# Left-hand two-speed trigger shifter for flat handlebars

**Who and why**
- Riders of flat-bar bicycles with two chainrings. They need to move the front derailleur either way without letting go of the grip.
- It is sold to bicycle makers: 300,000 a year.

**What it must fit**
- Handlebar: 22.2 mm.
- Wire: standard 1.2 mm shift wire with a 4 × 4 mm head.
- Casing: 4 mm, with an end ferrule that seats in a 5.8 mm bore, 6.5 mm deep.
- Derailleur: a flat-bar type that takes 10 mm of wire (± 0.5 mm) between rings.

**Use**
- The wire pulls 100 to 150 N in normal shifts and 250 N at worst. The gear must hold at 250 N.
- Shifting to the large ring takes at most 35 N at the pad over the whole 100 to 150 N, and at most 45° of lever travel.
- Shifting back takes at most 20°.
- A lever that is let go and snaps home must not drop the gear.
- 50 N on the pad from any side neither bends the lever nor turns the shifter on the bar.

**Set-up and service**
- Wire slack is taken up by hand on the shifter, over at least 4.5 mm, and the setting stays put.
- A new wire goes in without opening the body.

**Size, mass, environment**
- The body, without bar clamp, lever and cable adjuster, stays within 75 mm along the bar, 50 mm across it and 45 mm in height. Brake lever and grip need the rest.
- At most 140 g complete.
- Outdoor use in rain and road spray. Water that gets in must get out.

**Making it**
- We are a bicycle-component maker. The volume pays for hard tooling on every piece we make.
- Assembly is by hand, so the mechanism should stack up from one side.

# The design

## Force and stroke pull against each other

The hard shift draws 10 mm of wire against up to 150 N. The lever also needs about 7° that moves no gear: 1° before the drive engages and 6° of overshift, so that the holding pawl drops behind its tooth despite all play.

With the pad 60 mm from the pivot, a 45° stroke leaves 38° for the wire. That asks for a wire radius of 10.2 / 0.663 = 15.4 mm, and 150 × 15.4 / 60 = 39 N at the pad before springs and friction. These add about 11 N by my estimate. To stay under 35 N at 150 N, the radius would have to fall to about 9.6 mm, which makes the stroke 68°.

Both targets cannot be met with this lever. A longer one asks more of the thumb, which already sweeps 58 mm. I settle between them: a wire radius of 12.2 mm, a 48° step that draws 12.2 × 0.838 = 10.2 mm, and a pull of 55°.

That misses both. Before release, the wire radius must grow to 15.4 mm and the pad move out to about (150 × 15.4 + 11 × 60) / 35 = 85 mm from the pivot, where the thumb sweeps 67 mm in 45°, and further if springs and friction measure more than my 11 N. The arm must then be stronger, and whether lever and larger spool still keep to 140 g and a body 50 mm across has to be worked out. None of this is in the model yet: it still has the 12.2 mm wire radius, the pad 60 mm from the pivot and the arm for that length.

## One lever, worked both ways

Two levers would need a second arm, return spring and slot in the cover, and a second pad in the thumb's space. One lever with two blades does both jobs: the thumb pushes the rear blade to pull wire, and the finger draws the front blade back 15° to release it.

A lever axle beside the spool would allow a ratio between them. But a 15 mm lever hub beside a 13.2 mm rim radius puts the axles 21 mm apart. Added to a 64 mm body, that makes up to 85 mm, and a link between the two is needed as well. So spool and lever share one M5 axle. From the top come base plate, spool, ratchet and pawls, lower plate and lever. The spool's return spring sits inside the spool.

## A lever that flies home must not release

The lever spring centres the lever: its legs straddle a fixed tab and a tab of the arm. Let go after a full pull, the lever would swing almost as far past rest as it was pulled, less friction, and 15° releases the gear. More dead travel cannot absorb that within 20°.

A rebound catch does it. A cam on the arm holds the catch's hook in the way while the lever is pulled. A fast lever meets the hook 2° past rest. Then a light spring swings the hook clear, and the finger can pull.

## Steel carries the wire, nylon encloses it

At 250 N in the wire, the tooth force on its 10 mm radius is 250 × 12.2 / 10 = 305 N. It acts 9.5 mm below the base plate. A pivot moulded in the housing at 4.4 mm diameter would see 305 × 9.5 / 8.4 = 350 MPa, more than twice what glass-filled nylon carries.

So three case-hardened posts are riveted into a 2.5 mm steel base plate, and a 2 mm lower plate steadies them. Held at both ends, the 3.05 mm journal sees about 195 MPa. But the lower plate's holes have 0.15 mm of play, and until that is taken up the post stands on its rivet alone: its 4.4 mm collar then sees the full 350 MPa. The base plate is screwed straight to the clamp band's tongue.

The ratchet is a 2 mm case-hardened plate. Its tooth has about 0.9 mm of flat face: 305 / (0.9 × 2) = 170 MPa. It sits on five keys of a nylon spool. Both pawls have their pivots in line with the tooth force, so load does not throw them out.

The casing pushes back with the same 250 N. The adjuster threads into the housing's nose, and the boss behind it bears on a spur of the base plate over about 8.7 mm², or 29 MPa, where damp PA6-GF30 carries about 100 MPa.

## Releasing

A pin on the lever arm pushes the holding pawl's beak and lifts its nose. Its collar then meets the lower plate and ends the stroke. From about 6° on, a wall in the housing tips the drive pawl off the ratchet, so that it does not drag on the returning spool.

## The lever's shape

The arm is 2 mm C45, cranked down 12.5° so that the paddle passes under the fingers. A 50 N push up or down bends its narrowest bare part, 8.2 mm wide and 46.5 mm from the pad, to about 425 MPa. Plain S355 would yield, so the arm is hardened to 30 HRC after bending, which lifts its yield point to about 650 MPa. The nylon paddle is moulded over it and keyed through two holes.

## Holding the bar

A one-piece aluminium band, 10 mm wide and slit, closes with an M5 bolt. At 3 N m the bolt pulls 3 / (0.2 × 0.005) = 3,000 N, which gives roughly 0.15 × 3,000 × 22.2 mm = 10 N m of grip. No point of either blade comes more than about 70 mm from the bar's axis, at either end of the stroke, so 50 N asks for at most 3.5 N m. A hinged band could be fitted round the bar, but needs a pivot and a second half.

## Taking up slack and changing the wire

A one-piece threaded barrel moves away from the nose as it is unscrewed, so ribs on its foot would leave their notches. Here the knob slides on the square of a hollow M6 screw, and a spring presses its four ribs into notches in the nose. Each quarter turn clicks and moves the casing 0.25 mm.

On the small ring, plug hole, head pocket and adjuster lie in one line. With the plug out, a new wire pushes straight through.

## Processes at 300,000 a year

- **Housing, cover, spool, knob:** injection-moulded PA6-GF30. The housing has 1.8 mm walls and 2° of draft on its sides, with slides along the wire.
- **Plates and arm:** progressive dies, with bend radii of 3 mm on the tabs.
- **Ratchet, pawls, catch:** fine-blanked, which gives square tooth faces, then case-hardened.
- **Axle, posts, pins, adjuster screw:** cold-headed. Axle and screw threads are rolled.
- **Bushes:** sintered bronze, with walls above 1.5 mm.
- **Band:** forged with 3.5° of draft, then machined and anodised.
- **Plug:** moulded TPU, soft enough to snap in and prise out.
- **Springs:** stainless wire, coiled and bent by machine.

## Bought parts

The M5 × 20 clamp bolt, two M3 × 8 countersunk screws, five 2.2 × 8 tapping screws, M5 lock nut, two washers, retaining ring and shift wire are standard.

## Order of assembly

The housing lies upside down. The band's tongue slides in from the side. The base plate goes in with its posts and axle and is screwed to the tongue. Then come spool bush, spring, spool, ratchet, holding pawl with its spring, catch spring and lower plate. Lever bush, washer, lever with its pins and drive pawl, second washer, nut, catch, lever spring and cover follow. Adjuster, wire, plug and clamp bolt go in from outside.

## Check against the brief

- **Both shifts from the grip:** to be tried with riders' hands, at the 85 mm lever.
- **Bar, wire and casing:** met; a 22.2 mm bore, a 4.7 mm pocket for the wire's 4 mm head, and a ferrule bore 5.8 mm across and 6.5 mm deep.
- **Wire travel 10 ± 0.5 mm:** met, 10.2 mm. To be tried on the matching derailleur.
- **Pad force 35 N:** missed at the upper end. Estimated 30 N at 100 N in the wire, 35 N at about 120 N and 42 N at 150 N.
- **Pull 45°:** missed, 55°.
- **Return shift 20°:** 15° as drawn, but not shown until the holding pawl's clearance (below) is worked out.
- **Hold at 250 N:** met by calculation for tooth, post collar and cable boss. On the same ratchet, the 15.4 mm wire radius raises the tooth force to 250 × 15.4 / 10 = 385 N. That puts 385 / (0.9 × 2) = 214 MPa on the tooth and, before the lower plate helps, 350 × 385 / 305 = 442 MPa on the post's collar, which case-hardened steel still carries with a core yield point of about 600 MPa. The post's riveted foot, the spool's nylon keys and the wire head's seat are not in these sums and must be worked out before release. The whole load path is to be tested at that radius, also with worn teeth.
- **Snap-back keeps the gear:** to be tested. It depends on the catch being slower than the lever, so the test needs the 85 mm lever, which flies home more slowly.
- **50 N on the pad:** met by calculation for arm and clamp with the 60 mm lever; to be tested. The nylon paddle still needs its own sum. The 85 mm lever still needs its stronger arm. Its blades come at most 70 + 25 = 95 mm from the bar's axis, which asks for 4.8 of the clamp's 10 N m.
- **Adjustment 4.5 mm:** met, 5.25 mm. The knob's spring relaxes as the screw comes out, so the clicks get softer; whether they still hold the setting there is to be tested.
- **Wire change with the body closed:** met; the 4 mm head passes the 5 mm plug hole.
- **Body 75 × 50 × 45 mm:** met as modelled, about 64 × 44 × 39 mm; open for the larger spool.
- **Mass 140 g:** met as modelled, 125 g; open for the longer lever and larger spool.
- **Rain and spray:** to be tested. The seam is lapped and there is a drain, but the lever's slot stays open.
- **300,000 a year:** every made piece suits hard tooling.
- **Stacking from one side:** met for the mechanism. The catch spring's hook must be turned over the base plate by hand.

Three more trade-offs are mine. The closed band has to slide on from the bar's end, so the grip comes off first. At release the holding pawl clears its tooth by only about 0.3 mm, by estimate, so pawl and pin positions need close tolerances. This one stays open: position errors of 0.07 mm and plays of 0.15 mm could use the clearance up. They have to be added up before production, and if too little is left, the 15° stroke must grow toward the 20° allowed. The housing wall thins to about 1.4 mm over the front band screw.

Can your riders' thumbs follow a 67 mm sweep? If not, which matters more to you, the 35 N or the 45°?

design.py (build123d, millimetres) builds the pieces and their assembly, and ends with product, the parts list, where each made piece names the folder of its shop programs. Part 1 of 2:

FILE: design.py
"""Left-hand two-speed bicycle trigger shifter: one lever, pushed to pull the wire and pulled to release it."""
from functools import cache
from math import acos, cos, degrees, hypot, radians, tan

from build123d import *


# The axle stands on the origin. Outlines are corners (x, y, radius); angles count anticlockwise from +x.

PITCH = {3: 0.5, 5: 0.8, 6: 1}  # metric coarse threads

# Shifting
WIRE_D, WIRE_HEAD = 1.2, 4  # standard shift wire with its 4 x 4 head
WIRE_R, WIRE_Z, WIRE_ANGLE = 12.2, 35.5, 8
STEP, OVERSHIFT, LOST_MOTION = 48, 6, 1  # a step draws in 10.2 of wire for a flat-bar front derailleur; the overshift covers all play
SPOOL_TURN = STEP + OVERSHIFT + 1  # the lever meets its stop before the spool does
PULL, RELEASE = LOST_MOTION + STEP + OVERSHIFT, 15  # the lever's two strokes

# The stack on the axle; bushes, pins and teeth are greased
SEAM, END_PLAY, RUN_PLAY = 29.5, 0.2, 0.15
SHEET, THICK_SHEET, BEND_R = 2, 2.5, 3
BASE_Z, SPOOL_Z, PAWL_Z = 38, SEAM, SEAM - SHEET
BASE_TOP, LOWER_TOP = BASE_Z + THICK_SHEET, PAWL_Z - END_PLAY
LOWER_Z = LOWER_TOP - SHEET
WASHER_D, SHIM_T, WASHER_T = 15, 0.5, 1.2
ARM_Z = LOWER_Z - SHIM_T - END_PLAY - SHEET
ARM_TOP, WASHER_Z = ARM_Z + SHEET, ARM_Z - WASHER_T
BORE, AXLE_HOLE, AXLE_D, AXLE_L, AXLE_THREAD = 9, 5.2, 5, 27, 9.5
LEVER_BUSH = BORE - RUN_PLAY, AXLE_HOLE, LOWER_Z - ARM_Z
AXLE_HEAD_D, AXLE_HEAD_H, NECK_AF, NECK_D, NECK_H, NECK_HOLE = 10, 1.5, 5.1, 6.4, 1.8, 5.3
PIN_HOLE, COLLAR_D, RIVET_D, RIVET_HEAD_D, RIVET_HEAD_H = 3.2, 4.4, 3.1, 4.6, 0.8
JOURNAL = PIN_HOLE - RUN_PLAY
CLIP_GROOVE, CLIP_D, CLIP_T, GROOVE_T = 2.3, 6, 0.6, 0.65  # DIN 6799
CLIP_Z, PIN_TOP = SPOOL_Z + END_PLAY, SPOOL_Z + 2

# Riveted pins: the sheet that holds them, the collar's diameter and length, and the length to the tip
POST = THICK_SHEET, COLLAR_D, BASE_Z - SPOOL_Z - END_PLAY, BASE_Z - ARM_Z
DRIVE_PIN = SHEET, 5.4, PAWL_Z - ARM_TOP, PIN_TOP - ARM_TOP
RELEASE_PIN = SHEET, COLLAR_D, PAWL_Z - ARM_TOP - 0.5, SPOOL_Z - ARM_TOP + 0.5

# Ratchet and pawls
ROOT_R, TIP_R, TOOTH_ARC, TOOTH_LAND, TOOTH_ROUND, NOSE_LEAD = 9.3, 11.1, 22, 6, 0.5, 0.2
LUG_R, LUG_W, LUG_BEVEL, LUG_ROUND = 14.2, 2.4, 1.5, 1.5
HUB_R, KEY_R, KEY_W, KEYS, KEY_PLAY = 5.5, 7.2, 3.4, 5, 0.05
HOLD_ANGLE, DRIVE_ANGLE = -4, 251  # the tooth faces at which the pawls work
HOLD_REACH, DRIVE_REACH, PIVOT_OUT, PAWL_BOSS = 11.3, 8.8, 10, 3.6  # the tooth's force runs through the pivot
HOLD_LIFT, DRIVE_LIFT = 13, 17  # degrees at most
HOLD_PAWL = [(1.5, -HOLD_REACH, 0.4), (1.6, -12.1, 0.5), (2.9, -12.9, 2), (4.6, -16.3, 0.7),  # the beak is a long ramp for the release pin
             (6.6, -14.6, 1.5), (3.5, 0.6, 0), (-2, -2.8, 0), (0.9, -5.6, 2)]
DRIVE_PAWL = [(2, -DRIVE_REACH, 0.8), (4.6, -5, 3), (3.5, 0.6, 0), (2.4, 2.6, 0), (-2.4, 7.2, 0.8),  # at rest the tail is clear of the wall, whatever the play
              (-2.8, 2.2, 0), (-2, -2.8, 0), (0.5, -4.8, 1.5)]
WALL_R, WALL_ANGLE, WALL_RUN, WALL_T = 16.4, 337, (-0.5, -13), 2.4  # the declutching wall lifts the drive pawl during a release
RELEASE_R, RELEASE_ANGLE, STOP_R, STOP_ANGLE = 13.4, 334.2, 13.1, 135

# Rebound catch. While the lever is pushed, the catch's pallet rides on the arm's cam and its hook stands in the cam's way.
# A lever that is let fly is home before the hook can clear, and stops on it; at rest the hook is clear and the lever can be pulled.
CATCH_R, CATCH_ANGLE, CATCH_SWING = 21.5, -13, 11.5
CAM, CAM_FLOOR = (17, 326, 378.5), (15.3, 303.5, 322.5)  # radius, from, to
CATCH = [(-38.5, 14.7, 0.5), (-33, 19.4, 1), (-13, 19, 0), (2, 19, 12), (20.5, 19.3, 0.6), (20.2, 17.4, 0.4), (29, 17.9, 0.6),
         (28, 20.5, 1.5), (17.5, 22.8, 5), (3, 24.3, 15), (-13, 25, 0), (-34, 25.5, 5), (-48, 21, 2)]  # (angle, r, radius) about the axle

# Plates and lever arm
BASE_PLATE = [(12, 14.7, 3.5), (0, 11, 8), (-10.6, 14, 3.5), (-13.5, 10, 3), (-11, 1.6, 4), (-13.8, -5, 4), (-11.7, -17.3, 1.5), (1, -17.3, 6)]
SPUR_FROM, SPUR_ASIDE, SPUR_W, SPUR_PLAY = 17.3, -11.5, 8, 0.2  # the base plate's spur takes the casing's thrust from the cable boss
LOWER_FRONT = [(17.6, -8.7, 3), (26, -8.2, 5), (32, -1.7, 2.5), (11, 15.1, 4)]
LOWER_REAR = [(-4.7, 9.7, 1), (-8, 14.2, 3.5), (-19.5, 9.1, 3), (-18.6, 4.2, 3), (-9, 0.5, 2), (-9, -9, 8), (9, -9, 8)]
SPRING_ANGLE, SPRING_TAB_W, SPRING_TAB_END = 95, 4, 12.8  # the tabs end less than half a wire above the cover's floor
ARM_TAB = dict(angle=SPRING_ANGLE, r=11.8, width=SPRING_TAB_W, end=SPRING_TAB_END)  # r: its inner face
FIXED_TAB = dict(angle=SPRING_ANGLE, r=14.5, width=SPRING_TAB_W, end=SPRING_TAB_END)
ARM_HEADING, ARM_KNEE, ARM_DROP = 238, 17.5, 12.5  # the arm is cranked down, so that the paddle passes under the fingers on the grip
ARM = [(12, -5.1, 2), (22.4, -5.8, 10), (34.9, -1.7, 10), (45.5, 1.5, 1.2), (45.2, 4.2, 1.2), (33, 4.7, 15), (21, 3, 10), (13.5, 3, 2.5)]  # along that heading
ARM_BOSS, ARM_HUB = [(3.5, -16.7, 5), (8.3, -15.2, 1.2)], [(8.2, -0.3, 1.5), (7.9, 6.2, 5), (-9.5, 5.1, 6)]
ARM_KEYS, ARM_KEY_D = [(-13.3, -20.1), (-14.9, -25)], 2.5
PLATE_SCREWS = [(-15.8, 7.2), (27.3, -2)]

# Springs: wire, coil radius, pitch, whole turns, hand (1 right), hooks (reach, angle, rise), preload in degrees
SPOOL_SPRING = dict(wire=0.8, r=7.1, pitch=0.95, turns=3, hand=1, foot=(7.35, 185, -3.4), top=(7.35, 100, 3.6), preload=50)
HOLD_SPRING = dict(wire=0.5, r=2.65, pitch=0.95, turns=6, hand=-1, foot=(6.5, -46.5, -2.6), top=(6.5, -65, 3), preload=80)
DRIVE_SPRING = dict(wire=0.4, r=3.1, pitch=0.5, turns=2, hand=1, foot=(5.2, 185, -2.4), top=(5.5, 217.5, 2.6), preload=45)
CATCH_SPRING = dict(wire=0.3, r=2.65, pitch=1.05, turns=6, hand=-1, foot=(6.5, -76.4, -7.5), top=(5.5, 125, 4.1), preload=70,
                    keeper=1.9)  # the top hook is bent over the base plate, and the spring hangs by it clear of the holding pawl
LEVER_SPRING = dict(wire=1.4, r=8.7, pitch=1.45, turns=5, hand=1, leg=16.6, preload=80)
SPOOL_SPRING_Z, POST_SPRING_Z, DRIVE_SPRING_Z, LEVER_SPRING_Z = 33.1, 30.5, 25.4, 14.1
HOOK_HOLE, HOOK_BEND = 2.5, 1.6  # the bend in wire diameters
COIL_WIRE, COIL_D, COIL_FITTED, COIL_FREE, COIL_TURNS = 0.6, 7.5, 4.6, 12.5, 3.5

# Spool
DRUM_R, RIM_R, POCKET_R, FLOOR_T, SPOOL_TOP = 9.9, 13.2, 8.3, 3.1, BASE_Z - END_PLAY
SPOOL_BORE, ARBOR_R, SPOOL_HOLE, SPOOL_PLAY = 8.5, 6.2, 1.4, 0.2
DRUM_Z, RIM_Z, RATCHET_SEAT = SPOOL_Z + 0.8, PIN_TOP + 0.5, 18  # the drum stands clear of the pawls, the rim of the drive pin
SPOOL_BUSH = SPOOL_BORE - SPOOL_PLAY, AXLE_HOLE, BASE_Z - LOWER_TOP
RIM_ARC, GROOVE_W, THROAT_D, HEAD_POCKET = 60, 1.7, 1.6, 4.7
HEAD_SEAT, SEAT_CONE = -2, 30  # the seat is a funnel that leads a new wire into the throat
ANCHOR = [(-5.5, -7, 0), (-5.5, -15.8, 1), (1, -15.8, 4), (6, -14.3, 0.6), (6, -7, 0)]  # along the wire

# Housing and cover
NOSE_END, NOSE_LEAN = [(41.4, -16.7, 2), (38.3, -1.8, 2)], 1.5  # this end leans back from the adjuster's collar
OUTLINE = [(-16.5, -19.5, 2), (30.5, -21.4, 20), *NOSE_END, (9.1, 19.7, 43), (-9.3, 24.3, 17), (-22.8, 10.1, 22), (-22.8, -10.6, 4)]
ROOF = [(-26, -24.5, 0), (44, -24.5, 0), (44, 25.5, 0), (-26, 25.5, 0)]  # shaped oversize, then trimmed to the outline
WALL, DRAFT, COVER_DRAFT, EDGE_R, BLEND, ROOT_ROUND = 1.8, 2, 5, 0.9, 1.5, 0.5
TOP, CROWN_R, CROWN_AT = 44, 450, (2.5, -7)
BOTTOM, BOWL_R, BOWL_EDGE = 10.2, 400, 3
COVE_PATH, COVE_TURN, COVE_R, COVE_Z = [(-23, -31), (-23, 20.5), (50.5, 20.5)], 20, 8, 41
SCOOP_AT, SCOOP_R, SCOOP_END, SCOOP_SKEW, SCOOP_FALL = (5, -22, 48.8), 8, 3, 4, 2
PEDESTAL_FOOT = [(-15, -31, 2), (3.5, -31, 2), (3.5, 0.8, 2.5), (-15, 0.8, 2.5)]
PEDESTAL_TOP = [(-12.9, -31, 2), (-0.5, -31, 2), (-0.5, -6, 2), (-12.9, -6, 2)]
PEDESTAL_Z = (42.5, 49)
WINDOW_Y, WINDOW_PLAY, SHUT_OFF = -16.9, 0.1, 3.2  # opening for the band
NOTCH, NOTCH_Z = [(-29.5, -26, 1), (-16.7, -26, 1), (-16.7, -9.7, 1), (-29.5, -10.7, 1)], 31.5
FACET_AT, FACET_SKEW, FACET_FALL = (21.5, 0.5, 43.6), -11, 8
EARS, EAR_TOP = [(25.3, 8.6, 4), (-15.2, 16, 3.4)], 38.5
COVER_SCREWS = [*(ear[:2] for ear in EARS), (27, -16.5)]  # one under each ear
SCREW_D, SCREW_L, SCREW_HEAD, SCREW_HOLE, SCREW_SEAT = 2.2, 8, 4.2, 2.6, SEAM - 2
PILOT, PILOT_L, CORED_L, BOSS_D, WELL_D, WELL_BOSS = 1.8, 7, 9, 4.6, 4.6, 7.2
LIP_T, LIP_H, LIP_PLAY = 0.85, SEAM - LOWER_TOP, 0.1  # the lip also screens the pawls from the lever's slot
LEVER_SLOT, SLOT_Z = [(-30, 9, 1), (-30, -26, 1), (0, -26, 1), (0, -14, 1), (-12, -13, 1), (-16, 9, 1)], 18.3
DRAIN_D, RIB_T, SPRING_RIBS = 2, 1.2, (20, 140, 260)  # ribs: degrees on from the lever spring's legs
PLUG_SEAT, PLUG_D, PLUG_H, PLUG_RIM = -18, 6.6, 2.5, 1.3  # the seat lies along the wire
PLUG_HOLE, PLUG_GRIP, PLUG_BEAD, PLUG_CORE, PRY_NOTCH = 5, 2.2, 5.4, 3.2, 1

# Adjuster: the knob turns a hollow screw and clicks on the nose; lengths run along the wire from where it leaves the spool
NOSE, NOSE_R, NOSE_L = 38.3, 5.9, 3
KNOB = [(NOSE, 4.5, 0), (40.4, 4.5, 1), (43, 7.2, 0.6), (50.8, 7.2, 0.6), (51.9, 5.4, 0)]  # (along, radius, edge)
FLUTES, FLUTE_R, FLUTE_FLOOR, FLUTE_TURN = 4, 11, 5.6, 66
FLANGE, FLANGE_D = (52.5, 53.8), 10
BOSS_FROM, BOSS_R, FUNNEL = 24.3, 5, (13, 15)  # the funnel leads a new wire through the declutching wall
THREAD_D, STEM_TIP, STEM_THREAD, KNOB_BORE, SPRING_SEAT = 6, 24.5, 16, 6.3, 41
SHOULDER, SQUARE_AF, SQUARE_D, SQUARE_PLAY = SPRING_SEAT + COIL_FITTED, 7.6, 8.8, 0.4  # the knob slides on the screw's square
CLICK_H, CLICK_FLANK = 0.45, 50  # one rib to a flute
FERRULE_D, FERRULE_L, WIRE_WAY, MOUTH_D = 5.8, 6.5, 2.4, 4.4  # seat for the ferrule of 4 mm shift casing
KNOB_LIFT = FLANGE[0] - KNOB[-1][0]
TURNS_IN, TURNS_OUT = (KNOB_LIFT - CLICK_H) / PITCH[THREAD_D], 5.25  # until the flange locks the knob, and as far as the square drives
WIRE_RUN = (12, 73)  # the wire's free end runs straight

# Clamp band; the bolt's sizes run along it from the bar's centre
BAR_D, BAR_AT = 22.2, (-6.7, -29.8, 54)  # standard flat handlebar
BAND_R, BAND_W, BORE_EDGE, FORGE_DRAFT, FORGE_STOCK = 14.1, 10, 0.3, 3.5, 0.8
BOLT_TILT, BOLT_OFF, BOLT_D, BOLT_L, BOLT_HOLE, BOLT_SEAT, SEAT_W = 13, 16, 5, 20, 5.5, 8.7, 9
LUGS, SLIT, LUG_BLEND = (-12, 9), (-2, 0), 10
TONGUE_END, TONGUE_TOP, TONGUE_BEVEL, HEEL_Y, HEEL_Z = -4, 46.8, 3.2, BASE_PLATE[-1][1] - 0.1, 39
BAND_SCREWS, BAND_SCREW_D, BAND_SCREW_L = [(-4.9, -13), (-8.8, -7.1)], 3, 8
SINK_HOLE, SINK_HEAD, HEAD_SUNK = 3.4, 6.72, 0.1  # ISO 10642; the spool passes under the heads
SINK_D, AXLE_SOCKET = SINK_HEAD + 2 * HEAD_SUNK, AXLE_HEAD_D + 3
DIMPLE_R, DIMPLE_Z = 2.5, BASE_Z + HEAD_SUNK + BAND_SCREW_L - BAND_SCREW_D / 2  # room in the pedestal's slope for the front screw's tip

# Lever paddle, about the arm's middle plane and before the arm is cranked
WEB_T, BLADE_DRAFT, BLADE_EDGE = 4.4, 1.5, 0.9
FINGER_BLADE = [(-19.7, -12.9, 1.4), (-23, -21.4, 6), (-40, -29.5, 60), (-50.1, -36.3, 1.4),
                (-47.8, -39.7, 1.4), (-37.8, -33.4, 56), (-20.1, -24.6, 9), (-16.3, -14.1, 1.4)]
THUMB_BLADE = [(-13.1, -18.1, 1.4), (-13.1, -29, 3), (-26.8, -46.6, 25), (-42.8, -53.2, 1.4),
               (-40.3, -57.2, 1.4), (-23.2, -50.9, 27), (-11.2, -32.6, 34), (-5.8, -20.3, 1.4)]
FINGER_HEADING, THUMB_HEADING = 215, 232  # side views along these are (distance, z, radius)
FINGER_SIDE = [(15, -2.8, 0), (28, -2.8, 8), (42, -10.5, 25), (57.5, -10.5, 8), (64.5, -2, 0), (65.5, 1.5, 0), (57.5, 3.7, 12), (44, 3.7, 30), (34, 3, 20), (15, 3, 0)]
THUMB_SIDE = [(15, -2.8, 0), (29, -2.8, 10), (42, -5.5, 15), (52, -14.2, 14), (65.5, -14.2, 8), (72, -2, 0),
              (73.5, 1.5, 0), (65.5, 3.7, 10), (52, 3.7, 30), (38, 3, 20), (15, 3, 0)]
WEB = [(-18.8, -14.1, 1), (-21.7, -22.8, 6), (-38.9, -31.6, 0), (-32.4, -51.4, 0), (-24.8, -48.4, 20), (-12.4, -31.4, 30), (-7.2, -20.7, 1), (-12.4, -16.6, 2)]
STRUT, STRUT_BLEND = [(-41.8, -33.3), (-35.8, -52.8)], 1.2
STRUT_SECTION = [(-1.7, -4.3, 0.6), (0, -4.3, 0.6), (1.6, -1, 1), (1.6, 1, 1), (0, 4.3, 0.6), (-1.7, 4.3, 0.6)]  # (z, across, radius)
WINDOW = [(-26.1, -30.2, 1), (-37.5, -35.7, 1.6), (-33.2, -45.1, 1)]
WINDOW_RIM = [(-19.2, -25.1, 1), (-40.9, -35.4, 2), (-31.4, -52.5, 3.5)]
LOCATOR, LOCATOR_D = (-17.7, -28), 1.8


def polar(r, angle, z=0):
    return Vector(r, 0, z).rotate(Axis.Z, angle)


def corner(angle, r, aside=0, radius=0):
    """A corner that lies r out along that angle and aside to the left of it."""
    x, y, _ = Vector(r, aside).rotate(Axis.Z, angle)
    return x, y, radius


def arc(r, start, end, radius=0.5):
    """The corners of an edge that runs round the axle, with that radius at its ends."""
    a, b = start + degrees(1 / r), end - degrees(1 / r)
    return [corner(a, r, -1, radius), corner((a + b) / 2, r / cos(radians(b - a) / 2), 0, r), corner(b, r, 1, radius)]


DRIVE_TURN = DRIVE_ANGLE + LOST_MOTION
HOLD_AT = Vector(PIVOT_OUT, HOLD_REACH).rotate(Axis.Z, HOLD_ANGLE)
DRIVE_AT = Vector(PIVOT_OUT, DRIVE_REACH).rotate(Axis.Z, DRIVE_TURN)
RELEASE_AT, CATCH_AT = polar(RELEASE_R, RELEASE_ANGLE), polar(CATCH_R, CATCH_ANGLE)
POSTS = [HOLD_AT, polar(STOP_R, STOP_ANGLE), CATCH_AT]
KNEE = Plane(polar(ARM_KNEE, ARM_HEADING, ARM_Z - BEND_R), x_dir=polar(1, ARM_HEADING + 90), z_dir=polar(1, ARM_HEADING))
CRANKED = KNEE.location * Rot(X=ARM_DROP) * KNEE.location.inverse()
ON_ARM = CRANKED * Pos(Z=ARM_Z + SHEET / 2)
ON_WIRE = Plane(polar(WIRE_R, WIRE_ANGLE - 90, WIRE_Z), x_dir=(0, 0, 1), z_dir=polar(1, WIRE_ANGLE))
ON_BOLT = Plane(Rot(90 - BOLT_TILT, 0, 0) * Pos(0, -BOLT_OFF))
UP = (Align.CENTER, Align.CENTER, Align.MIN)


def level(z):
    return Plane.XY.offset(z)


def rounded(corners):
    """The face within corners (x, y, radius), looking up."""
    with BuildSketch() as sketch:
        with BuildLine():
            FilletPolyline([c[:2] for c in corners], radius=[c[2] for c in corners], close=True)
        make_face()
    return sketch.face()


def inside(corners, by, least=1):
    """The face that lies so far within a convex outline."""
    points, moved = [Vector(c[:2]) for c in corners], []
    for k, point in enumerate(points):
        a, b = ((points[n % len(points)] - point).normalized() for n in (k - 1, k + 1))
        x, y, _ = point + (a + b) * by / a.cross(b).length
        moved.append((x, y, max(corners[k][2] - by, least)))
    return rounded(moved)


def drafted(face, z0, z1, angle):
    """The face as a solid that narrows from z0 to z1."""
    pull = Plane((0, 0, z0), z_dir=(0, 0, z1 - z0))
    with BuildPart() as part:
        extrude(Pos(Z=z0) * face, abs(z1 - z0), dir=pull.z_dir)
        draft(part.faces().sort_by(Axis.Z)[1:-1], pull, angle)
    return part.part


def strip(a, b, width):
    """A face with round ends about a and b."""
    with BuildSketch() as sketch:
        SlotCenterPoint((Vector(a) + Vector(b)) / 2, b, width)
    return sketch.face()


def turned(*profile):
    """A solid about z through (radius, z), closed on the axis."""
    with BuildPart() as part:
        with BuildSketch(Plane.XZ):
            Polygon((0, profile[0][1]), *profile, (0, profile[-1][1]))
        revolve()
    return part.part


def peg(d, z0, z1, angle=0.6):
    """A boss or core pin, d across at z0 and narrowing toward z1."""
    return turned((d / 2, z0), (d / 2 - abs(z1 - z0) * tan(radians(angle)), z1))


def rod(d, z0, z1):
    return peg(d, z0, z1, 0)


def lowest(shape):
    return shape.vertices().sort_by(Axis.Z)[0].Z


def creases(builder):
    """The edges that the last feature left on the housing's crown."""
    crown = builder.faces().filter_by(GeomType.SPHERE).sort_by(SortBy.AREA)[-1]
    return builder.edges(Select.NEW).filter_by(lambda e: e in crown.edges())

@cache
def housing_form(wall=0):
    """The housing's outer body, or the room that lies a wall within it."""
    edge, rise = ROOT_ROUND if wall else EDGE_R, PEDESTAL_Z[1] + 1 - SEAM
    eaves = [(c[0] - NOSE_LEAN, *c[1:]) if c in NOSE_END else c for c in OUTLINE]
    with BuildPart() as pedestal:
        sections = inside(PEDESTAL_FOOT, 0.7 * wall, 0.5), inside(PEDESTAL_TOP, 0.5 * wall, 0.5)
        loft([Pos(Z=z - wall) * face for face, z in zip(sections, PEDESTAL_Z)], ruled=True)
        fillet(pedestal.edges().group_by(Axis.Z)[-1], edge + 0.3)
    with BuildPart() as form:
        extrude(Pos(Z=SEAM) * rounded(ROOF), TOP - SEAM + 1)
        with Locations((*CROWN_AT, TOP - CROWN_R)):
            Sphere(CROWN_R - wall, rotation=(0, 90, 0), mode=Mode.INTERSECT)
        with BuildLine(level(COVE_Z + COVE_R)) as path:  # hollow shoulder
            FilletPolyline(COVE_PATH, radius=COVE_TURN)
        with BuildSketch(Plane((*COVE_PATH[0], COVE_Z + COVE_R), x_dir=(0, 0, 1), z_dir=(0, 1, 0))):
            Circle(COVE_R + wall)
        sweep(path=path.line, mode=Mode.SUBTRACT)
        fillet(creases(form), BLEND)
        scoop = rod(2 * (SCOOP_R + wall), -wall, 50)  # room for the handlebar
        scoop = scoop.fillet(SCOOP_END + wall, scoop.edges().group_by(Axis.Z)[0])
        add(Pos(SCOOP_AT) * Rot(Z=SCOOP_SKEW) * Rot(Y=90 + SCOOP_FALL) * Rot(Z=180) * scoop, mode=Mode.SUBTRACT)
        fillet(creases(form), BLEND)
        with BuildSketch(Plane(Pos(FACET_AT) * Rot(Z=FACET_SKEW) * Rot(Y=FACET_FALL) * Plane.YZ.offset(-3).location)):  # facet beside the nose
            add(rounded([(-4 - wall / 2, 4 - wall, 0), (-wall / 2, -wall, BLEND), (25, -wall, 0), (25, 4, 0)]))
        extrude(amount=30, mode=Mode.SUBTRACT)
        add(pedestal.part)
        fillet(creases(form), BLEND)
        loft([Pos(Z=SEAM) * inside(OUTLINE, wall), Pos(Z=SEAM + rise) * inside(eaves, wall + rise * tan(radians(DRAFT)))], ruled=True, mode=Mode.INTERSECT)
        sides = form.faces().filter_by(lambda f: lowest(f) < SEAM + 1)
        fillet(sides.edges().filter_by(lambda e: lowest(e) > SEAM + 1), edge)
        add(drafted(inside(NOTCH, -1.3 * wall), TOP + 1, SEAM if wall else NOTCH_Z, 1), mode=Mode.SUBTRACT)
    return form.part


def band_window():
    """Where the band's tongue passes into the pedestal."""
    with BuildSketch() as sill:
        with Locations((BAR_AT[0], WINDOW_Y)):
            Rectangle(BAND_W + 2 * WINDOW_PLAY, BAND_R, align=(Align.CENTER, Align.MAX))
    return drafted(sill.face(), HEEL_Z - 0.5, PEDESTAL_Z[1] + 1, -SHUT_OFF)


def click_ribs(height, r):
    """Ribs that stand out from the knob's foot, or their notches in the nose."""
    flank = (height + 0.2) / tan(radians(CLICK_FLANK))
    crest = 0.3 - (height - CLICK_H) / tan(radians(CLICK_FLANK))
    with BuildPart() as ribs:
        for angle in range(0, 180, 360 // FLUTES):
            with BuildSketch(Plane((0, 0, NOSE), x_dir=(0, 0, -1), z_dir=polar(1, angle))):
                add(rounded([(-0.2, -crest - flank, 0), (height, -crest, 0.3), (height, crest, 0.3), (-0.2, crest + flank, 0)]))
            extrude(amount=r, both=True)
    return ribs.part


def adjuster_way(thread_d=THREAD_D):
    taper = 0.12 if thread_d < THREAD_D else 0  # as cored, before it is tapped
    return ON_WIRE * turned((thread_d / 2 - taper, BOSS_FROM - 1), (thread_d / 2, NOSE + 1))


def plug_way():
    """The plug's seat and hole, and in line with them the funnel."""
    seat, hole = PLUG_D / 2 + 0.15, PLUG_HOLE / 2
    return ON_WIRE * turned((seat, PLUG_SEAT - 30), (seat, PLUG_SEAT), (hole, PLUG_SEAT), (hole - 0.1, FUNNEL[0]), (WIRE_WAY / 2, FUNNEL[1]), (WIRE_WAY / 2, FUNNEL[1] + 2))


@cache
def make_housing(thread_d=THREAD_D):
    with BuildPart() as fittings:
        with BuildSketch(Plane(ON_WIRE.offset(BOSS_FROM).location * Rot(Y=1))):  # cable boss, drafted up into the roof
            add(rounded([(0.2 - BOSS_R, -BOSS_R, BOSS_R - 0.5), (10, -BOSS_R - 0.3, 0), (10, BOSS_R + 0.3, 0), (0.2 - BOSS_R, BOSS_R, BOSS_R - 0.5)]))
        extrude(amount=NOSE - BOSS_FROM, dir=ON_WIRE.z_dir)
        for at, way in zip(PLATE_SCREWS, [(-6, 2), (4, 5)]):
            add(drafted(strip(at, Vector(at) + way, BOSS_D + 0.3), TOP, LOWER_TOP, 0.6))
        add(drafted(strip(Vector(COVER_SCREWS[2]) + (0, 4), Vector(COVER_SCREWS[2]) + (0, -5), BOSS_D + 0.3), TOP, SEAM, 0.6))
        with Locations(Rot(Z=WALL_ANGLE) * Pos(WALL_R + WALL_T / 2, 0)):  # declutching wall
            add(drafted(strip((0, WALL_RUN[0]), (0, WALL_RUN[1]), WALL_T), LOWER_TOP, TOP, -0.6))
        with Locations(EARS[1][:2]):
            add(peg(BOSS_D + 1, TOP, SEAM))
        add(peg(AXLE_SOCKET, PEDESTAL_Z[1], BASE_TOP + 0.3))  # socket for the axle's head
    with BuildPart() as room:
        add(housing_form(WALL))
        extrude(Pos(Z=SEAM) * inside(OUTLINE, WALL), -LIP_H)
        add(fittings.part, mode=Mode.SUBTRACT)
    with BuildPart() as lip:
        with BuildSketch(level(SEAM)):
            add(inside(OUTLINE, WALL - LIP_T))
            with Locations(COVER_SCREWS):
                Circle(WELL_BOSS / 2 + 2.5, mode=Mode.SUBTRACT)
        extrude(amount=-LIP_H)
        with Locations(PLATE_SCREWS[1]):
            add(peg(BOSS_D - 0.2, SEAM, LOWER_TOP))
    with BuildPart() as housing:
        add(housing_form())
        for x, y, r in EARS:
            ear = peg(2 * r, SEAM, EAR_TOP, 1)
            add(Pos(x, y) * ear.fillet(EDGE_R, ear.edges().group_by(Axis.Z)[-1]))
            fillet(housing.edges(Select.NEW), EDGE_R)
        add(ON_WIRE * turned((NOSE_R, NOSE - NOSE_L), (NOSE_R - 0.1, NOSE - NOSE_L / 2), (NOSE_R - 0.8, NOSE)))
        add(lip.part)
        add(room.part, mode=Mode.SUBTRACT)
        add(peg(AXLE_HEAD_D + 0.4, BASE_TOP, TOP - WALL + 0.1), mode=Mode.SUBTRACT)
        with Locations((*BAND_SCREWS[1], DIMPLE_Z)):
            Sphere(DIMPLE_R, rotation=(0, 90, 0), mode=Mode.SUBTRACT)
        add([band_window(), adjuster_way(thread_d), plug_way()], mode=Mode.SUBTRACT)
        add(ON_WIRE * Rot(Z=FLUTE_TURN) * click_ribs(CLICK_H + 0.1, KNOB[0][1] + 0.2), mode=Mode.SUBTRACT)
        with Locations(COVER_SCREWS[:2]):
            add(peg(PILOT, LOWER_TOP, SEAM + PILOT_L), mode=Mode.SUBTRACT)
        with Locations(COVER_SCREWS[2], *PLATE_SCREWS):
            add(peg(PILOT, LOWER_TOP, SEAM + CORED_L), mode=Mode.SUBTRACT)
    return housing.part


@cache
def cover_form(wall=0):
    """The cover's outer body, or the room that lies a wall within it."""
    depth = SEAM - BOTTOM + 1
    with BuildPart() as form:
        foot = inside(OUTLINE, wall + depth * tan(radians(COVER_DRAFT)), 2 * BOWL_EDGE - wall)
        loft([Pos(Z=SEAM) * inside(OUTLINE, wall), Pos(Z=SEAM - depth) * foot], ruled=True)
        with Locations((0, 0, BOTTOM + BOWL_R)):
            Sphere(BOWL_R - wall, rotation=(0, -90, 0), mode=Mode.INTERSECT)
        fillet(form.faces().filter_by(GeomType.SPHERE).edges(), BOWL_EDGE - wall)
    return form.part


def lever_slot():
    return drafted(rounded(LEVER_SLOT), SEAM, SLOT_Z, 3)


@cache
def make_lower_cover():
    coil_r, underside = LEVER_SPRING["r"], LEVER_SPRING_Z - LEVER_SPRING["wire"] / 2 - 0.1
    with BuildPart() as arbor:  # of the lever spring; its gaps let water through to the drain
        add(peg(WASHER_D, BOTTOM, WASHER_Z - 0.6))
        add(peg(WASHER_D - 2 * RIB_T, WASHER_Z, BOTTOM), mode=Mode.SUBTRACT)
        for turn in SPRING_RIBS:
            with Locations(Rot(Z=SPRING_ANGLE + turn)):  # the ribs climb with the coil
                add(drafted(strip((WASHER_D / 2 - 0.3, 0), (coil_r + 0.8, 0), RIB_T), BOTTOM, underside + LEVER_SPRING["pitch"] * turn / 360, 1))
                add(drafted(strip((0, 0), (-coil_r, 0), DRAIN_D), BOTTOM, WASHER_Z, -1), mode=Mode.SUBTRACT)
    with BuildPart() as room:
        add(cover_form(WALL))
        add(drafted(inside(OUTLINE, WALL - LIP_T - LIP_PLAY), SEAM, SEAM - LIP_H - 0.2, 0))
        add(arbor.part, mode=Mode.SUBTRACT)
        add(drafted(strip(CATCH_AT - (0, 3), CATCH_AT + (0, 3), RIB_T), ARM_Z - 0.3, BOTTOM, -0.6), mode=Mode.SUBTRACT)  # keeps the catch on its post
        with Locations(COVER_SCREWS[:2]):
            add(peg(WELL_BOSS, BOTTOM, SEAM), mode=Mode.SUBTRACT)
        add(drafted(strip(COVER_SCREWS[2], Vector(COVER_SCREWS[2]) + (0, -5), WELL_BOSS), BOTTOM, SEAM, 0.6), mode=Mode.SUBTRACT)
    with BuildPart() as cover:
        add(cover_form())
        for x, y, r in EARS:
            ear = peg(2 * r, SEAM, SCREW_SEAT - 3, 1)
            add(Pos(x, y) * ear.fillet(ROOT_ROUND, ear.edges().group_by(Axis.Z)[0]))
            fillet(cover.edges(Select.NEW), EDGE_R)
        add(room.part, mode=Mode.SUBTRACT)
        add(lever_slot(), mode=Mode.SUBTRACT)
        with Locations(COVER_SCREWS):
            add([peg(WELL_D + 0.3, BOTTOM, SCREW_SEAT), rod(SCREW_HOLE, BOTTOM, SEAM)], mode=Mode.SUBTRACT)
        add(rod(DRAIN_D, 0, SEAM), mode=Mode.SUBTRACT)
    return cover.part


@cache
def band_forging():
    """The band before it is cut, about the bar's centre; stock lies on the tongue's seat and heel."""
    (_, y, z), heel, sole = BAR_AT, HEEL_Y + FORGE_STOCK, BASE_TOP - FORGE_STOCK
    with BuildPart() as half:  # drawn flat: x and y of the sketch are y and z of the band
        with BuildSketch() as outline:
            Circle(BAND_R)
            add(Pos(-y, -z) * rounded([(y, HEEL_Z + 2, 0), (HEEL_Y - 4, HEEL_Z, 8), (heel, HEEL_Z, 0), (heel, sole, 0),
                                       (TONGUE_END, sole, 0), (TONGUE_END, TONGUE_TOP - TONGUE_BEVEL, 1.5), (TONGUE_END - TONGUE_BEVEL, TONGUE_TOP, 1.5), (y, TONGUE_TOP, 0)]))
            with Locations(Rot(Z=-BOLT_TILT) * Pos(-LUGS[0], 0)):
                Rectangle(LUGS[1] - LUGS[0], BOLT_OFF + BAND_W / 2 + 1, align=Align.MAX)
            fillet(outline.vertices().sort_by_distance((-LUGS[1], -LUGS[1], 0))[0], LUG_BLEND)
        extrude(amount=BAND_W / 2, taper=FORGE_DRAFT)
        mirror(about=Plane.XY)
    with BuildPart() as band:
        add(Plane.YZ * half.part)
        with BuildSketch(ON_BOLT):  # the lugs end round
            with Locations((0, -BAND_W / 2 - 0.5)):
                Rectangle(2 * BAND_W, BAND_W)
            Circle(hypot(BAND_W / 2, 0.5), mode=Mode.SUBTRACT)
        extrude(amount=0.5 - LUGS[0], both=True, mode=Mode.SUBTRACT)
        with Locations(Vector(0, 0, BASE_TOP) - BAR_AT):  # the tongue's corner clears the axle's socket
            Box(AXLE_SOCKET + 0.6, 2 * BAND_W, 2 * BAND_W, rotation=(0, 0, 45), mode=Mode.SUBTRACT)
    return band.part


@cache
def make_clamp_band():
    with BuildPart() as band:
        add(band_forging())
        add(Plane.YZ * rod(BAR_D, -BAND_W, BAND_W), mode=Mode.SUBTRACT)
        chamfer(band.edges().filter_by(GeomType.CIRCLE).filter_by(lambda e: abs(e.radius - BAR_D / 2) < 0.01), BORE_EDGE)
        with BuildSketch(ON_BOLT.offset(SLIT[0])):
            Rectangle(2 * BAND_W, 2 * BAND_W)
        extrude(amount=SLIT[1] - SLIT[0], mode=Mode.SUBTRACT)
        with Locations(ON_BOLT.location * Pos(0, SEAT_W / 2, BOLT_SEAT)):
            Box(2 * BAND_W, 2 * BAND_W, 5, align=(Align.CENTER, Align.MAX, Align.MIN), mode=Mode.SUBTRACT)
        add([ON_BOLT * rod(BOLT_D, LUGS[0] - 1, SLIT[1]), ON_BOLT * rod(BOLT_HOLE, SLIT[1], LUGS[1])], mode=Mode.SUBTRACT)
        with Locations((0, HEEL_Y - BAR_AT[1], BASE_TOP - BAR_AT[2])):  # seat on the base plate
            Box(2 * BAND_W, 2 * BAND_W, 5, align=(Align.CENTER, Align.MIN, Align.MAX), mode=Mode.SUBTRACT)
        with Locations([Vector(at) - BAR_AT for at in BAND_SCREWS]):
            add(rod(BAND_SCREW_D, BASE_TOP, TONGUE_TOP + 1), mode=Mode.SUBTRACT)
    return band.part


def square(play=0):
    """The adjuster screw's square, with its corners under the knob's ribs."""
    with BuildSketch() as sketch:
        Rectangle(SQUARE_AF + play, SQUARE_AF + play)
        Circle((SQUARE_D + play) / 2, mode=Mode.INTERSECT)
    return sketch.face()


def knob_socket():
    """The room in the knob for square and spring."""
    end = KNOB[-1][0]
    with BuildPart() as socket:
        add(drafted(Rot(Z=180 / FLUTES) * square(SQUARE_PLAY), end, SHOULDER - 2, 0.6))
        add(peg(COIL_D + 0.3, SHOULDER, SPRING_SEAT))
    return socket.part


@cache
def make_barrel_adjuster():
    end = KNOB[-1][0]
    with BuildPart() as knob:
        with BuildSketch(Plane.XZ):
            add(rounded([(0, NOSE, 0), *((r, s, edge) for s, r, edge in KNOB), (0, end, 0)]))
        revolve()
        with BuildSketch(level(NOSE)):
            with PolarLocations(FLUTE_FLOOR + FLUTE_R, FLUTES, 180 / FLUTES):
                Circle(FLUTE_R)
        extrude(amount=end - NOSE, mode=Mode.SUBTRACT)
        add(click_ribs(CLICK_H, KNOB[0][1] - 0.2))
        add([rod(KNOB_BORE, NOSE - 1, SPRING_SEAT), knob_socket()], mode=Mode.SUBTRACT)
    return knob.part


def make_adjuster_screw():
    under, end = FLANGE
    with BuildPart() as screw:
        add(turned((THREAD_D / 2 - 0.5, STEM_TIP), (THREAD_D / 2, STEM_TIP + 0.5), (THREAD_D / 2, under),
                   (FLANGE_D / 2, under), (FLANGE_D / 2, end - 0.5), (FLANGE_D / 2 - 0.5, end)))
        extrude(Pos(Z=SHOULDER) * square(), under - SHOULDER)
        add(turned((MOUTH_D / 2, STEM_TIP), (WIRE_WAY / 2, STEM_TIP + (MOUTH_D - WIRE_WAY) / 2), (WIRE_WAY / 2, end - FERRULE_L),
                   (FERRULE_D / 2, end - FERRULE_L), (FERRULE_D / 2, end)), mode=Mode.SUBTRACT)
    return screw.part


def plug_core():
    return peg(PLUG_CORE, -PLUG_GRIP - 2, 0)


def make_access_plug():
    stem, behind = PLUG_HOLE / 2, -PLUG_GRIP
    with BuildPart() as plug:
        with BuildSketch(Plane.XZ):
            with BuildLine():
                Polyline((0, PLUG_H), (0, behind - 2), (stem - 0.3, behind - 2), (PLUG_BEAD / 2, behind - 0.5),
                         (stem, behind), (stem, 0), (PLUG_D / 2, 0), (PLUG_D / 2, PLUG_RIM))
                TangentArc((0, PLUG_H), (PLUG_D / 2, PLUG_RIM), tangent=(1, 0))
            make_face()
        revolve()
        add(plug_core(), mode=Mode.SUBTRACT)  # the hollow stem gives under a fingernail's pull
        with Locations((-stem - 0.1, 0, 0)):  # notch for the nail under the rim
            Box(PLUG_D, PLUG_D, PRY_NOTCH, align=(Align.MAX, Align.CENTER, Align.MIN), mode=Mode.SUBTRACT)
        with Locations((0, 0, PLUG_H)):  # slot
            Box(PLUG_D + 1, 1, 1.6, mode=Mode.SUBTRACT)
    return plug.part


def spline():
    """The spool's hub with its keys; one is missing, so that the ratchet fits one way only."""
    with BuildSketch() as sketch:
        Circle(HUB_R)
        with PolarLocations(KEY_R - 1.5, KEYS, -120, 360 * KEYS / (KEYS + 1)):
            Rectangle(3, KEY_W)
        fillet(sketch.vertices(), 0.5)
    return sketch.face()


def wire_groove(reach=RIM_R + 1):
    """The throat ahead of the wire's head, and the groove that it opens into."""
    with BuildPart() as groove:
        with BuildSketch(level(WIRE_Z).rotated((0, 0, WIRE_ANGLE))):
            Rectangle(reach, WIRE_R + GROOVE_W / 2, align=(Align.MIN, Align.MAX))
            Circle(WIRE_R - WIRE_D / 2, mode=Mode.SUBTRACT)
        extrude(amount=GROOVE_W / 2, both=True)
        add(ON_WIRE * rod(THROAT_D, head_nose(THROAT_D)[1], reach))
    return groove.part


def head_nose(d):
    """Radius and place along the wire at which the head's seat is d across."""
    return d / 2, HEAD_SEAT + (WIRE_HEAD - d) / 2 * tan(radians(SEAT_CONE))


def head_pocket(reach=RIM_R):
    """Open to the rear and toward the base plate, which closes it."""
    half = HEAD_POCKET / 2
    with BuildPart() as pocket:
        extrude(rounded([(-half, -half, half - 0.1), (half + 1, -half, 0), (half + 1, half, 0), (-half, half, half - 0.1)]), -reach)
        add(turned((HEAD_POCKET, -reach), head_nose(2 * HEAD_POCKET), head_nose(THROAT_D)), mode=Mode.INTERSECT)
    return ON_WIRE * pocket.part


@cache
def make_spool():
    floor, tangent = SPOOL_Z + FLOOR_T, WIRE_ANGLE - 90
    with BuildSketch() as rim:
        add(rounded([(0, 0, 0), *arc(RIM_R, tangent, tangent + RIM_ARC)]))
        add(Rot(Z=WIRE_ANGLE) * rounded(ANCHOR))  # holds the wire's head
    with BuildPart() as pocket:  # for the spring
        add(peg(2 * POCKET_R, SPOOL_TOP, floor))
        add(peg(2 * ARBOR_R, SPOOL_Z, SPOOL_TOP), mode=Mode.SUBTRACT)
        fillet(pocket.edges().group_by(Axis.Z)[0], ROOT_ROUND)
    with BuildPart() as spool:
        add([rod(RATCHET_SEAT, SPOOL_Z, DRUM_Z), peg(2 * DRUM_R, RIM_Z, DRUM_Z), peg(2 * DRUM_R, RIM_Z, SPOOL_TOP)])
        add(drafted(rim.face(), RIM_Z, SPOOL_TOP, 0.6))
        add(pocket.part, mode=Mode.SUBTRACT)
        extrude(Pos(Z=SPOOL_Z) * spline(), -SHEET)
        add([rod(SPOOL_BORE, PAWL_Z, SPOOL_TOP), head_pocket(), wire_groove()], mode=Mode.SUBTRACT)
        with Locations(hook_hole(SPOOL_SPRING, "foot", SPOOL_HOLE)):
            add([rod(SPOOL_HOLE, SPOOL_Z, floor), peg(SPOOL_HOLE + 1.2, SPOOL_TOP, floor - 0.6)], mode=Mode.SUBTRACT)
    return spool.part

@cache
def make_ratchet_plate():
    faces = HOLD_ANGLE + STEP, DRIVE_ANGLE
    with BuildPart() as ratchet:
        with BuildSketch() as sketch:
            Circle(ROOT_R)
            for face in faces:
                add(rounded([(0, 0, 0), corner(face - TOOTH_ARC, ROOT_R - 0.1), corner(face - TOOTH_LAND, TIP_R, 0, 1), corner(face, TIP_R, 0, TOOTH_ROUND)]))
            for side, angle in ((-1, STOP_ANGLE), (1, STOP_ANGLE + SPOOL_TURN)):  # lugs that meet the stop post
                near = side * JOURNAL / 2
                add(Rot(Z=angle) * rounded([(0, near, 0), (LUG_R, near, 0.6), (LUG_R - LUG_BEVEL, near + side * LUG_W, 1), (0, near + side * 2.5 * LUG_W, 0)]))
            feet = [polar(ROOT_R, face) for face in faces]
            roots = sketch.vertices().filter_by(lambda v: abs(hypot(v.X, v.Y) - ROOT_R) < 0.001 and v.X < ROOT_R - 0.1)
            fillet(roots.filter_by(lambda v: min(v.distance_to(foot) for foot in feet) > 0.1), LUG_ROUND)
            fillet([sketch.vertices().sort_by_distance(foot)[0] for foot in feet], TOOTH_ROUND - 0.1)
            add(offset(spline(), KEY_PLAY, mode=Mode.PRIVATE), mode=Mode.SUBTRACT)
        extrude(amount=SHEET)
    return ratchet.part


def pawl(face, t=SHEET):
    """That face with an eye about its pin."""
    with BuildPart() as part:
        with BuildSketch():
            add(face)
            Circle(PAWL_BOSS)
            Circle(PIN_HOLE / 2, mode=Mode.SUBTRACT)
        extrude(amount=t)
    return part.part


def pawl_nose(reach):
    """It lies on the ratchet's root, square against a tooth."""
    return ROOT_R - PIVOT_OUT - NOSE_LEAD, -reach, TOOTH_ROUND


def make_holding_pawl():
    return pawl(rounded([pawl_nose(HOLD_REACH), *HOLD_PAWL]))


def make_drive_pawl():
    return pawl(rounded([pawl_nose(DRIVE_REACH), *DRIVE_PAWL]))


def make_rebound_catch():
    return pawl(Pos(-CATCH_AT) * rounded([corner(angle, r, 0, radius) for angle, r, radius in CATCH]), THICK_SHEET)


def tab_root(root, radius, angle, r, width, end):
    """The corners of a tab's flat, from its root out to where the bend starts."""
    return [corner(angle, root, -width / 2, radius), corner(angle, r - BEND_R, -width / 2),
            corner(angle, r - BEND_R, width / 2), corner(angle, root, width / 2, radius)]


def bent_tab(z, angle, r, width, end):
    """Bend and leg of a tab on a sheet that lies on z."""
    middle = z + SHEET / 2
    with BuildPart() as tab:
        with BuildLine(Plane.XZ) as path:
            FilletPolyline((r - BEND_R - 1, middle), (r + SHEET / 2, middle), (r + SHEET / 2, end), radius=BEND_R + SHEET / 2)
        with BuildSketch(Plane((r - BEND_R - 1, 0, middle), x_dir=(0, 1, 0), z_dir=(1, 0, 0))):
            Rectangle(width, SHEET)
        sweep(path=path.line)
    return Rot(Z=angle) * tab.part


@cache
def make_base_plate():
    tip = BOSS_FROM - SPUR_PLAY
    notch = [corner(WALL_ANGLE, WALL_R - 0.5, *c) for c in ((-4, 6), (3.1, 1.6))]  # round the declutching wall
    spur = [corner(WIRE_ANGLE, *c) for c in ((SPUR_FROM, SPUR_ASIDE, 1.5), (tip, SPUR_ASIDE, 1), (tip, SPUR_ASIDE + SPUR_W, 4))]
    hooks = [at + hook_hole(spring, "top", HOOK_HOLE) for at, spring in ((Vector(), SPOOL_SPRING), (HOLD_AT, HOLD_SPRING), (CATCH_AT, CATCH_SPRING))]
    with BuildPart() as plate:
        with BuildSketch(level(BASE_Z)):
            add(rounded([*BASE_PLATE, *notch, *spur]))
            RectangleRounded(NECK_HOLE, NECK_HOLE, 0.4, mode=Mode.SUBTRACT)
            with Locations(POSTS):
                Circle(PIN_HOLE / 2, mode=Mode.SUBTRACT)
            with Locations(hooks):
                Circle(HOOK_HOLE / 2, mode=Mode.SUBTRACT)
        extrude(amount=THICK_SHEET)
        with Locations([Location((*at, BASE_Z), (180, 0, 0)) for at in BAND_SCREWS]):
            CounterSinkHole(SINK_HOLE / 2, SINK_D / 2, counter_sink_angle=90)
    return plate.part


@cache
def make_lower_plate():
    stop = [corner(RELEASE_ANGLE + RELEASE, RELEASE_R + out, COLLAR_D / 2, radius) for out, radius in ((-4.7, 0.8), (3, 2))]  # for the release pin's collar
    with BuildPart() as plate:
        with BuildSketch(level(LOWER_Z)):
            add(rounded([*stop, *LOWER_FRONT, *tab_root(9.8, 1, **FIXED_TAB), *LOWER_REAR]))
            Circle(AXLE_HOLE / 2, mode=Mode.SUBTRACT)
            with Locations(POSTS):
                Circle(PIN_HOLE / 2, mode=Mode.SUBTRACT)
            with Locations(PLATE_SCREWS):
                Circle(SCREW_HOLE / 2, mode=Mode.SUBTRACT)
        extrude(amount=SHEET)
        add(bent_tab(LOWER_Z, **FIXED_TAB))
    return plate.part


def arm_outline():
    """The arm's underside before it is cranked, without its tab."""
    stop = [corner(STOP_ANGLE + PULL, r, JOURNAL / 2, 0.8) for r in (8, STOP_R + 1.4)]  # meets the stop post
    with BuildSketch(level(ARM_Z)) as outline:
        add(rounded([*stop, *(corner(ARM_HEADING, *c) for c in ARM), *ARM_BOSS, *arc(*CAM_FLOOR), *arc(*CAM),
                     *ARM_HUB[:2], *tab_root(7.4, 1, **ARM_TAB), ARM_HUB[2]]))
        Circle(BORE / 2, mode=Mode.SUBTRACT)
        with Locations(DRIVE_AT, RELEASE_AT):
            Circle(PIN_HOLE / 2, mode=Mode.SUBTRACT)
        with Locations(DRIVE_AT + hook_hole(DRIVE_SPRING, "foot", HOOK_HOLE)):
            Circle(HOOK_HOLE / 2, mode=Mode.SUBTRACT)
        with Locations(ARM_KEYS):  # the paddle is moulded through these
            Circle(ARM_KEY_D / 2, mode=Mode.SUBTRACT)
    return outline.sketch.face()


@cache
def make_lever_arm():
    inner, outer = (split(arm_outline(), KNEE, keep).face() for keep in (Keep.BOTTOM, Keep.TOP))
    with BuildPart() as arm:
        extrude(inner, SHEET)
        revolve(arm.faces().sort_by(Axis(KNEE.origin, KNEE.z_dir))[-1], Axis(KNEE.origin, KNEE.x_dir), ARM_DROP)
        extrude(CRANKED * outer, SHEET)
        add(bent_tab(ARM_Z, **ARM_TAB))
    return arm.part


def blade(plan, heading, side):
    with BuildPart() as part:
        add([drafted(rounded(plan), 0, z, BLADE_DRAFT) for z in (-15, 5)])
        with BuildSketch(Plane.XZ.rotated((0, 0, heading))):
            add(rounded(side))
        extrude(amount=30, both=True, mode=Mode.INTERSECT)
        across = polar(1, heading + 90)
        rim = part.faces().filter_by(lambda f: abs(f.normal_at().dot(across)) < 0.001)
        fillet([e for e in rim.edges() if e in (part.faces() - rim).edges()], BLADE_EDGE)
    return part.part


@cache
def make_lever_paddle():
    with BuildPart() as web:
        add(drafted(rounded(WEB), 0, WEB_T / 2, 3))
        loft([Pos(Z=0.5) * inside(WINDOW, 0.2, 0.5), Pos(Z=WEB_T / 2 + 0.1) * rounded(WINDOW_RIM)], ruled=True, mode=Mode.SUBTRACT)
        mirror(about=Plane.XY)
    with BuildPart() as paddle:
        add([blade(FINGER_BLADE, FINGER_HEADING, FINGER_SIDE), blade(THUMB_BLADE, THUMB_HEADING, THUMB_SIDE)])
        a, b = (Vector(end) for end in STRUT)
        with BuildSketch(Plane(a, x_dir=(0, 0, 1), z_dir=b - a)):
            add(rounded(STRUT_SECTION))
        extrude(amount=(b - a).length)
        fillet(paddle.edges(Select.NEW), STRUT_BLEND)
        add(web.part)
        extrude(rounded(WINDOW), WEB_T, both=True, mode=Mode.SUBTRACT)
        add(ON_ARM.inverse() * make_lever_arm(), mode=Mode.SUBTRACT)
        with Locations(LOCATOR):  # left by the pins that hold the arm in the mould
            add(rod(LOCATOR_D, -WEB_T, WEB_T), mode=Mode.SUBTRACT)
    return paddle.part


def make_axle():
    """Its origin lies under the head; the square neck keys it to the base plate."""
    with BuildPart() as axle:
        add(turned((AXLE_D / 2 - 0.5, -AXLE_L), (AXLE_D / 2, 0.5 - AXLE_L), (AXLE_D / 2, 0),
                   (AXLE_HEAD_D / 2, 0), (AXLE_HEAD_D / 2, AXLE_HEAD_H - 0.4), (AXLE_HEAD_D / 2 - 0.4, AXLE_HEAD_H)))
        with BuildSketch():
            Rectangle(NECK_AF, NECK_AF)
            Circle(NECK_D / 2, mode=Mode.INTERSECT)
        extrude(amount=-NECK_H)
    return axle.part


def rivet(t):
    """A pin's tail, as it is set behind a sheet of that thickness."""
    return [(RIVET_HEAD_D / 2 - 0.5, -t - RIVET_HEAD_H), (RIVET_HEAD_D / 2, -t), (PIN_HOLE / 2, -t), (PIN_HOLE / 2, 0)]


def pin_profile(d, collar, length, journal=JOURNAL):
    """A pin from its shoulder at z = 0: collar, then journal."""
    return [(d / 2, 0), (d / 2, collar), (journal / 2, collar), (journal / 2, length - 0.3), (JOURNAL / 2 - 0.3, length)]


def pin(sizes, tail):
    return turned(*(tail or rivet(sizes[0])), *pin_profile(*sizes[1:]))


def make_post(tail=None):
    return pin(POST, tail)


def make_release_pin(tail=None):
    return pin(RELEASE_PIN, tail)


def make_drive_pin(tail=None):
    with BuildPart() as part:
        add(pin(DRIVE_PIN, tail))
        add(Pos(Z=CLIP_Z - ARM_TOP) * tube(CLIP_D, CLIP_GROOVE, GROOVE_T), mode=Mode.SUBTRACT)
    return part.part


def tube(outer, bore, length):
    with BuildPart() as part:
        Cylinder(outer / 2, length, align=UP)
        Hole(bore / 2)
    return part.part


def make_spool_bush():
    return tube(*SPOOL_BUSH)


def make_lever_bush():
    return tube(*LEVER_BUSH)


def make_adjuster_spring():
    return tube(COIL_D, COIL_D - 2 * COIL_WIRE, COIL_FITTED)


def hook_hole(spring, end, d):
    """The centre of the hole on whose side that hook presses."""
    reach, angle, _ = spring[end]
    presses = spring["hand"] * (90 if end == "foot" else -90)
    return polar(reach, angle) - polar((d - spring["wire"]) / 2, angle + presses)


def leg_way(coil, at):
    """The wire's heading at that end of the coil, square to the coil's axis."""
    x, y, _ = coil % at
    return Vector(x, y).normalized()


def spring_path(wire, r, pitch, turns, hand, foot, top, keeper=0, **_):
    """Centre line of a torsion spring, from its foot: hook, leg, coil from z = 0, leg, hook. A keeper points the way that the top hook presses."""
    start, end = foot[1] + hand * degrees(acos(r / foot[0])), top[1] - hand * degrees(acos(r / top[0]))
    with BuildLine() as path:
        coil = Rot(Z=start) * Helix(pitch, pitch * (turns + (end - start) * hand % 360 / 360), r, lefthand=hand < 0, mode=Mode.PRIVATE)
        add(coil)
        for at, way, (reach, angle, rise), end_l in ((0, -1, foot, 0), (1, 1, top, keeper)):
            knee = coil @ at + leg_way(coil, at) * way * (reach**2 - r**2) ** 0.5
            bent_over = [knee + polar(end_l, angle - 90 * hand, rise)] if end_l else []
            FilletPolyline(coil @ at, knee, knee + (0, 0, rise), *bent_over, radius=HOOK_BEND * wire)
    return path.wire()


def lever_spring_path(wire, r, pitch, turns, leg, **_):
    """Centre line of the centring spring: its legs cross and straddle the two tabs."""
    half = (SPRING_TAB_W + wire) / 2
    with BuildLine() as path:
        coil = Helix(pitch, pitch * turns, r)
        for end, way in ((coil @ 0, -1), (coil @ 1, 1)):
            knee = TangentArc(end, end + (half, way * half), tangent=(0, way))
            Line(knee @ 1, end + (leg - r, way * half))
    return path.wire()


def wound(path, d):
    with BuildPart() as spring:
        with BuildSketch(Plane(path @ 0, z_dir=path % 0)):
            Circle(d / 2)
        sweep(path=path)
    return spring.part


def make_spool_spring():
    return wound(spring_path(**SPOOL_SPRING), SPOOL_SPRING["wire"])


def make_holding_pawl_spring():
    return wound(spring_path(**HOLD_SPRING), HOLD_SPRING["wire"])


def make_drive_pawl_spring():
    return wound(spring_path(**DRIVE_SPRING), DRIVE_SPRING["wire"])


def make_catch_spring():
    return wound(spring_path(**CATCH_SPRING), CATCH_SPRING["wire"])


def make_lever_spring():
    return wound(lever_spring_path(**LEVER_SPRING), LEVER_SPRING["wire"])


def socket_screw(profile, key, depth):
    with BuildPart() as screw:
        add(turned(*profile))
        with BuildSketch(level(profile[-1][1])):
            RegularPolygon(key / 2, 6, major_radius=False)
        extrude(amount=-depth, mode=Mode.SUBTRACT)
    return screw.part


def make_clamp_bolt():  # DIN 6912, without the pilot hole in its socket
    return socket_screw([(1.9, -BOLT_L), (BOLT_D / 2, 0.6 - BOLT_L), (BOLT_D / 2, 0), (4.25, 0), (4.25, 3), (3.8, 3.5)], 4, 2.7)
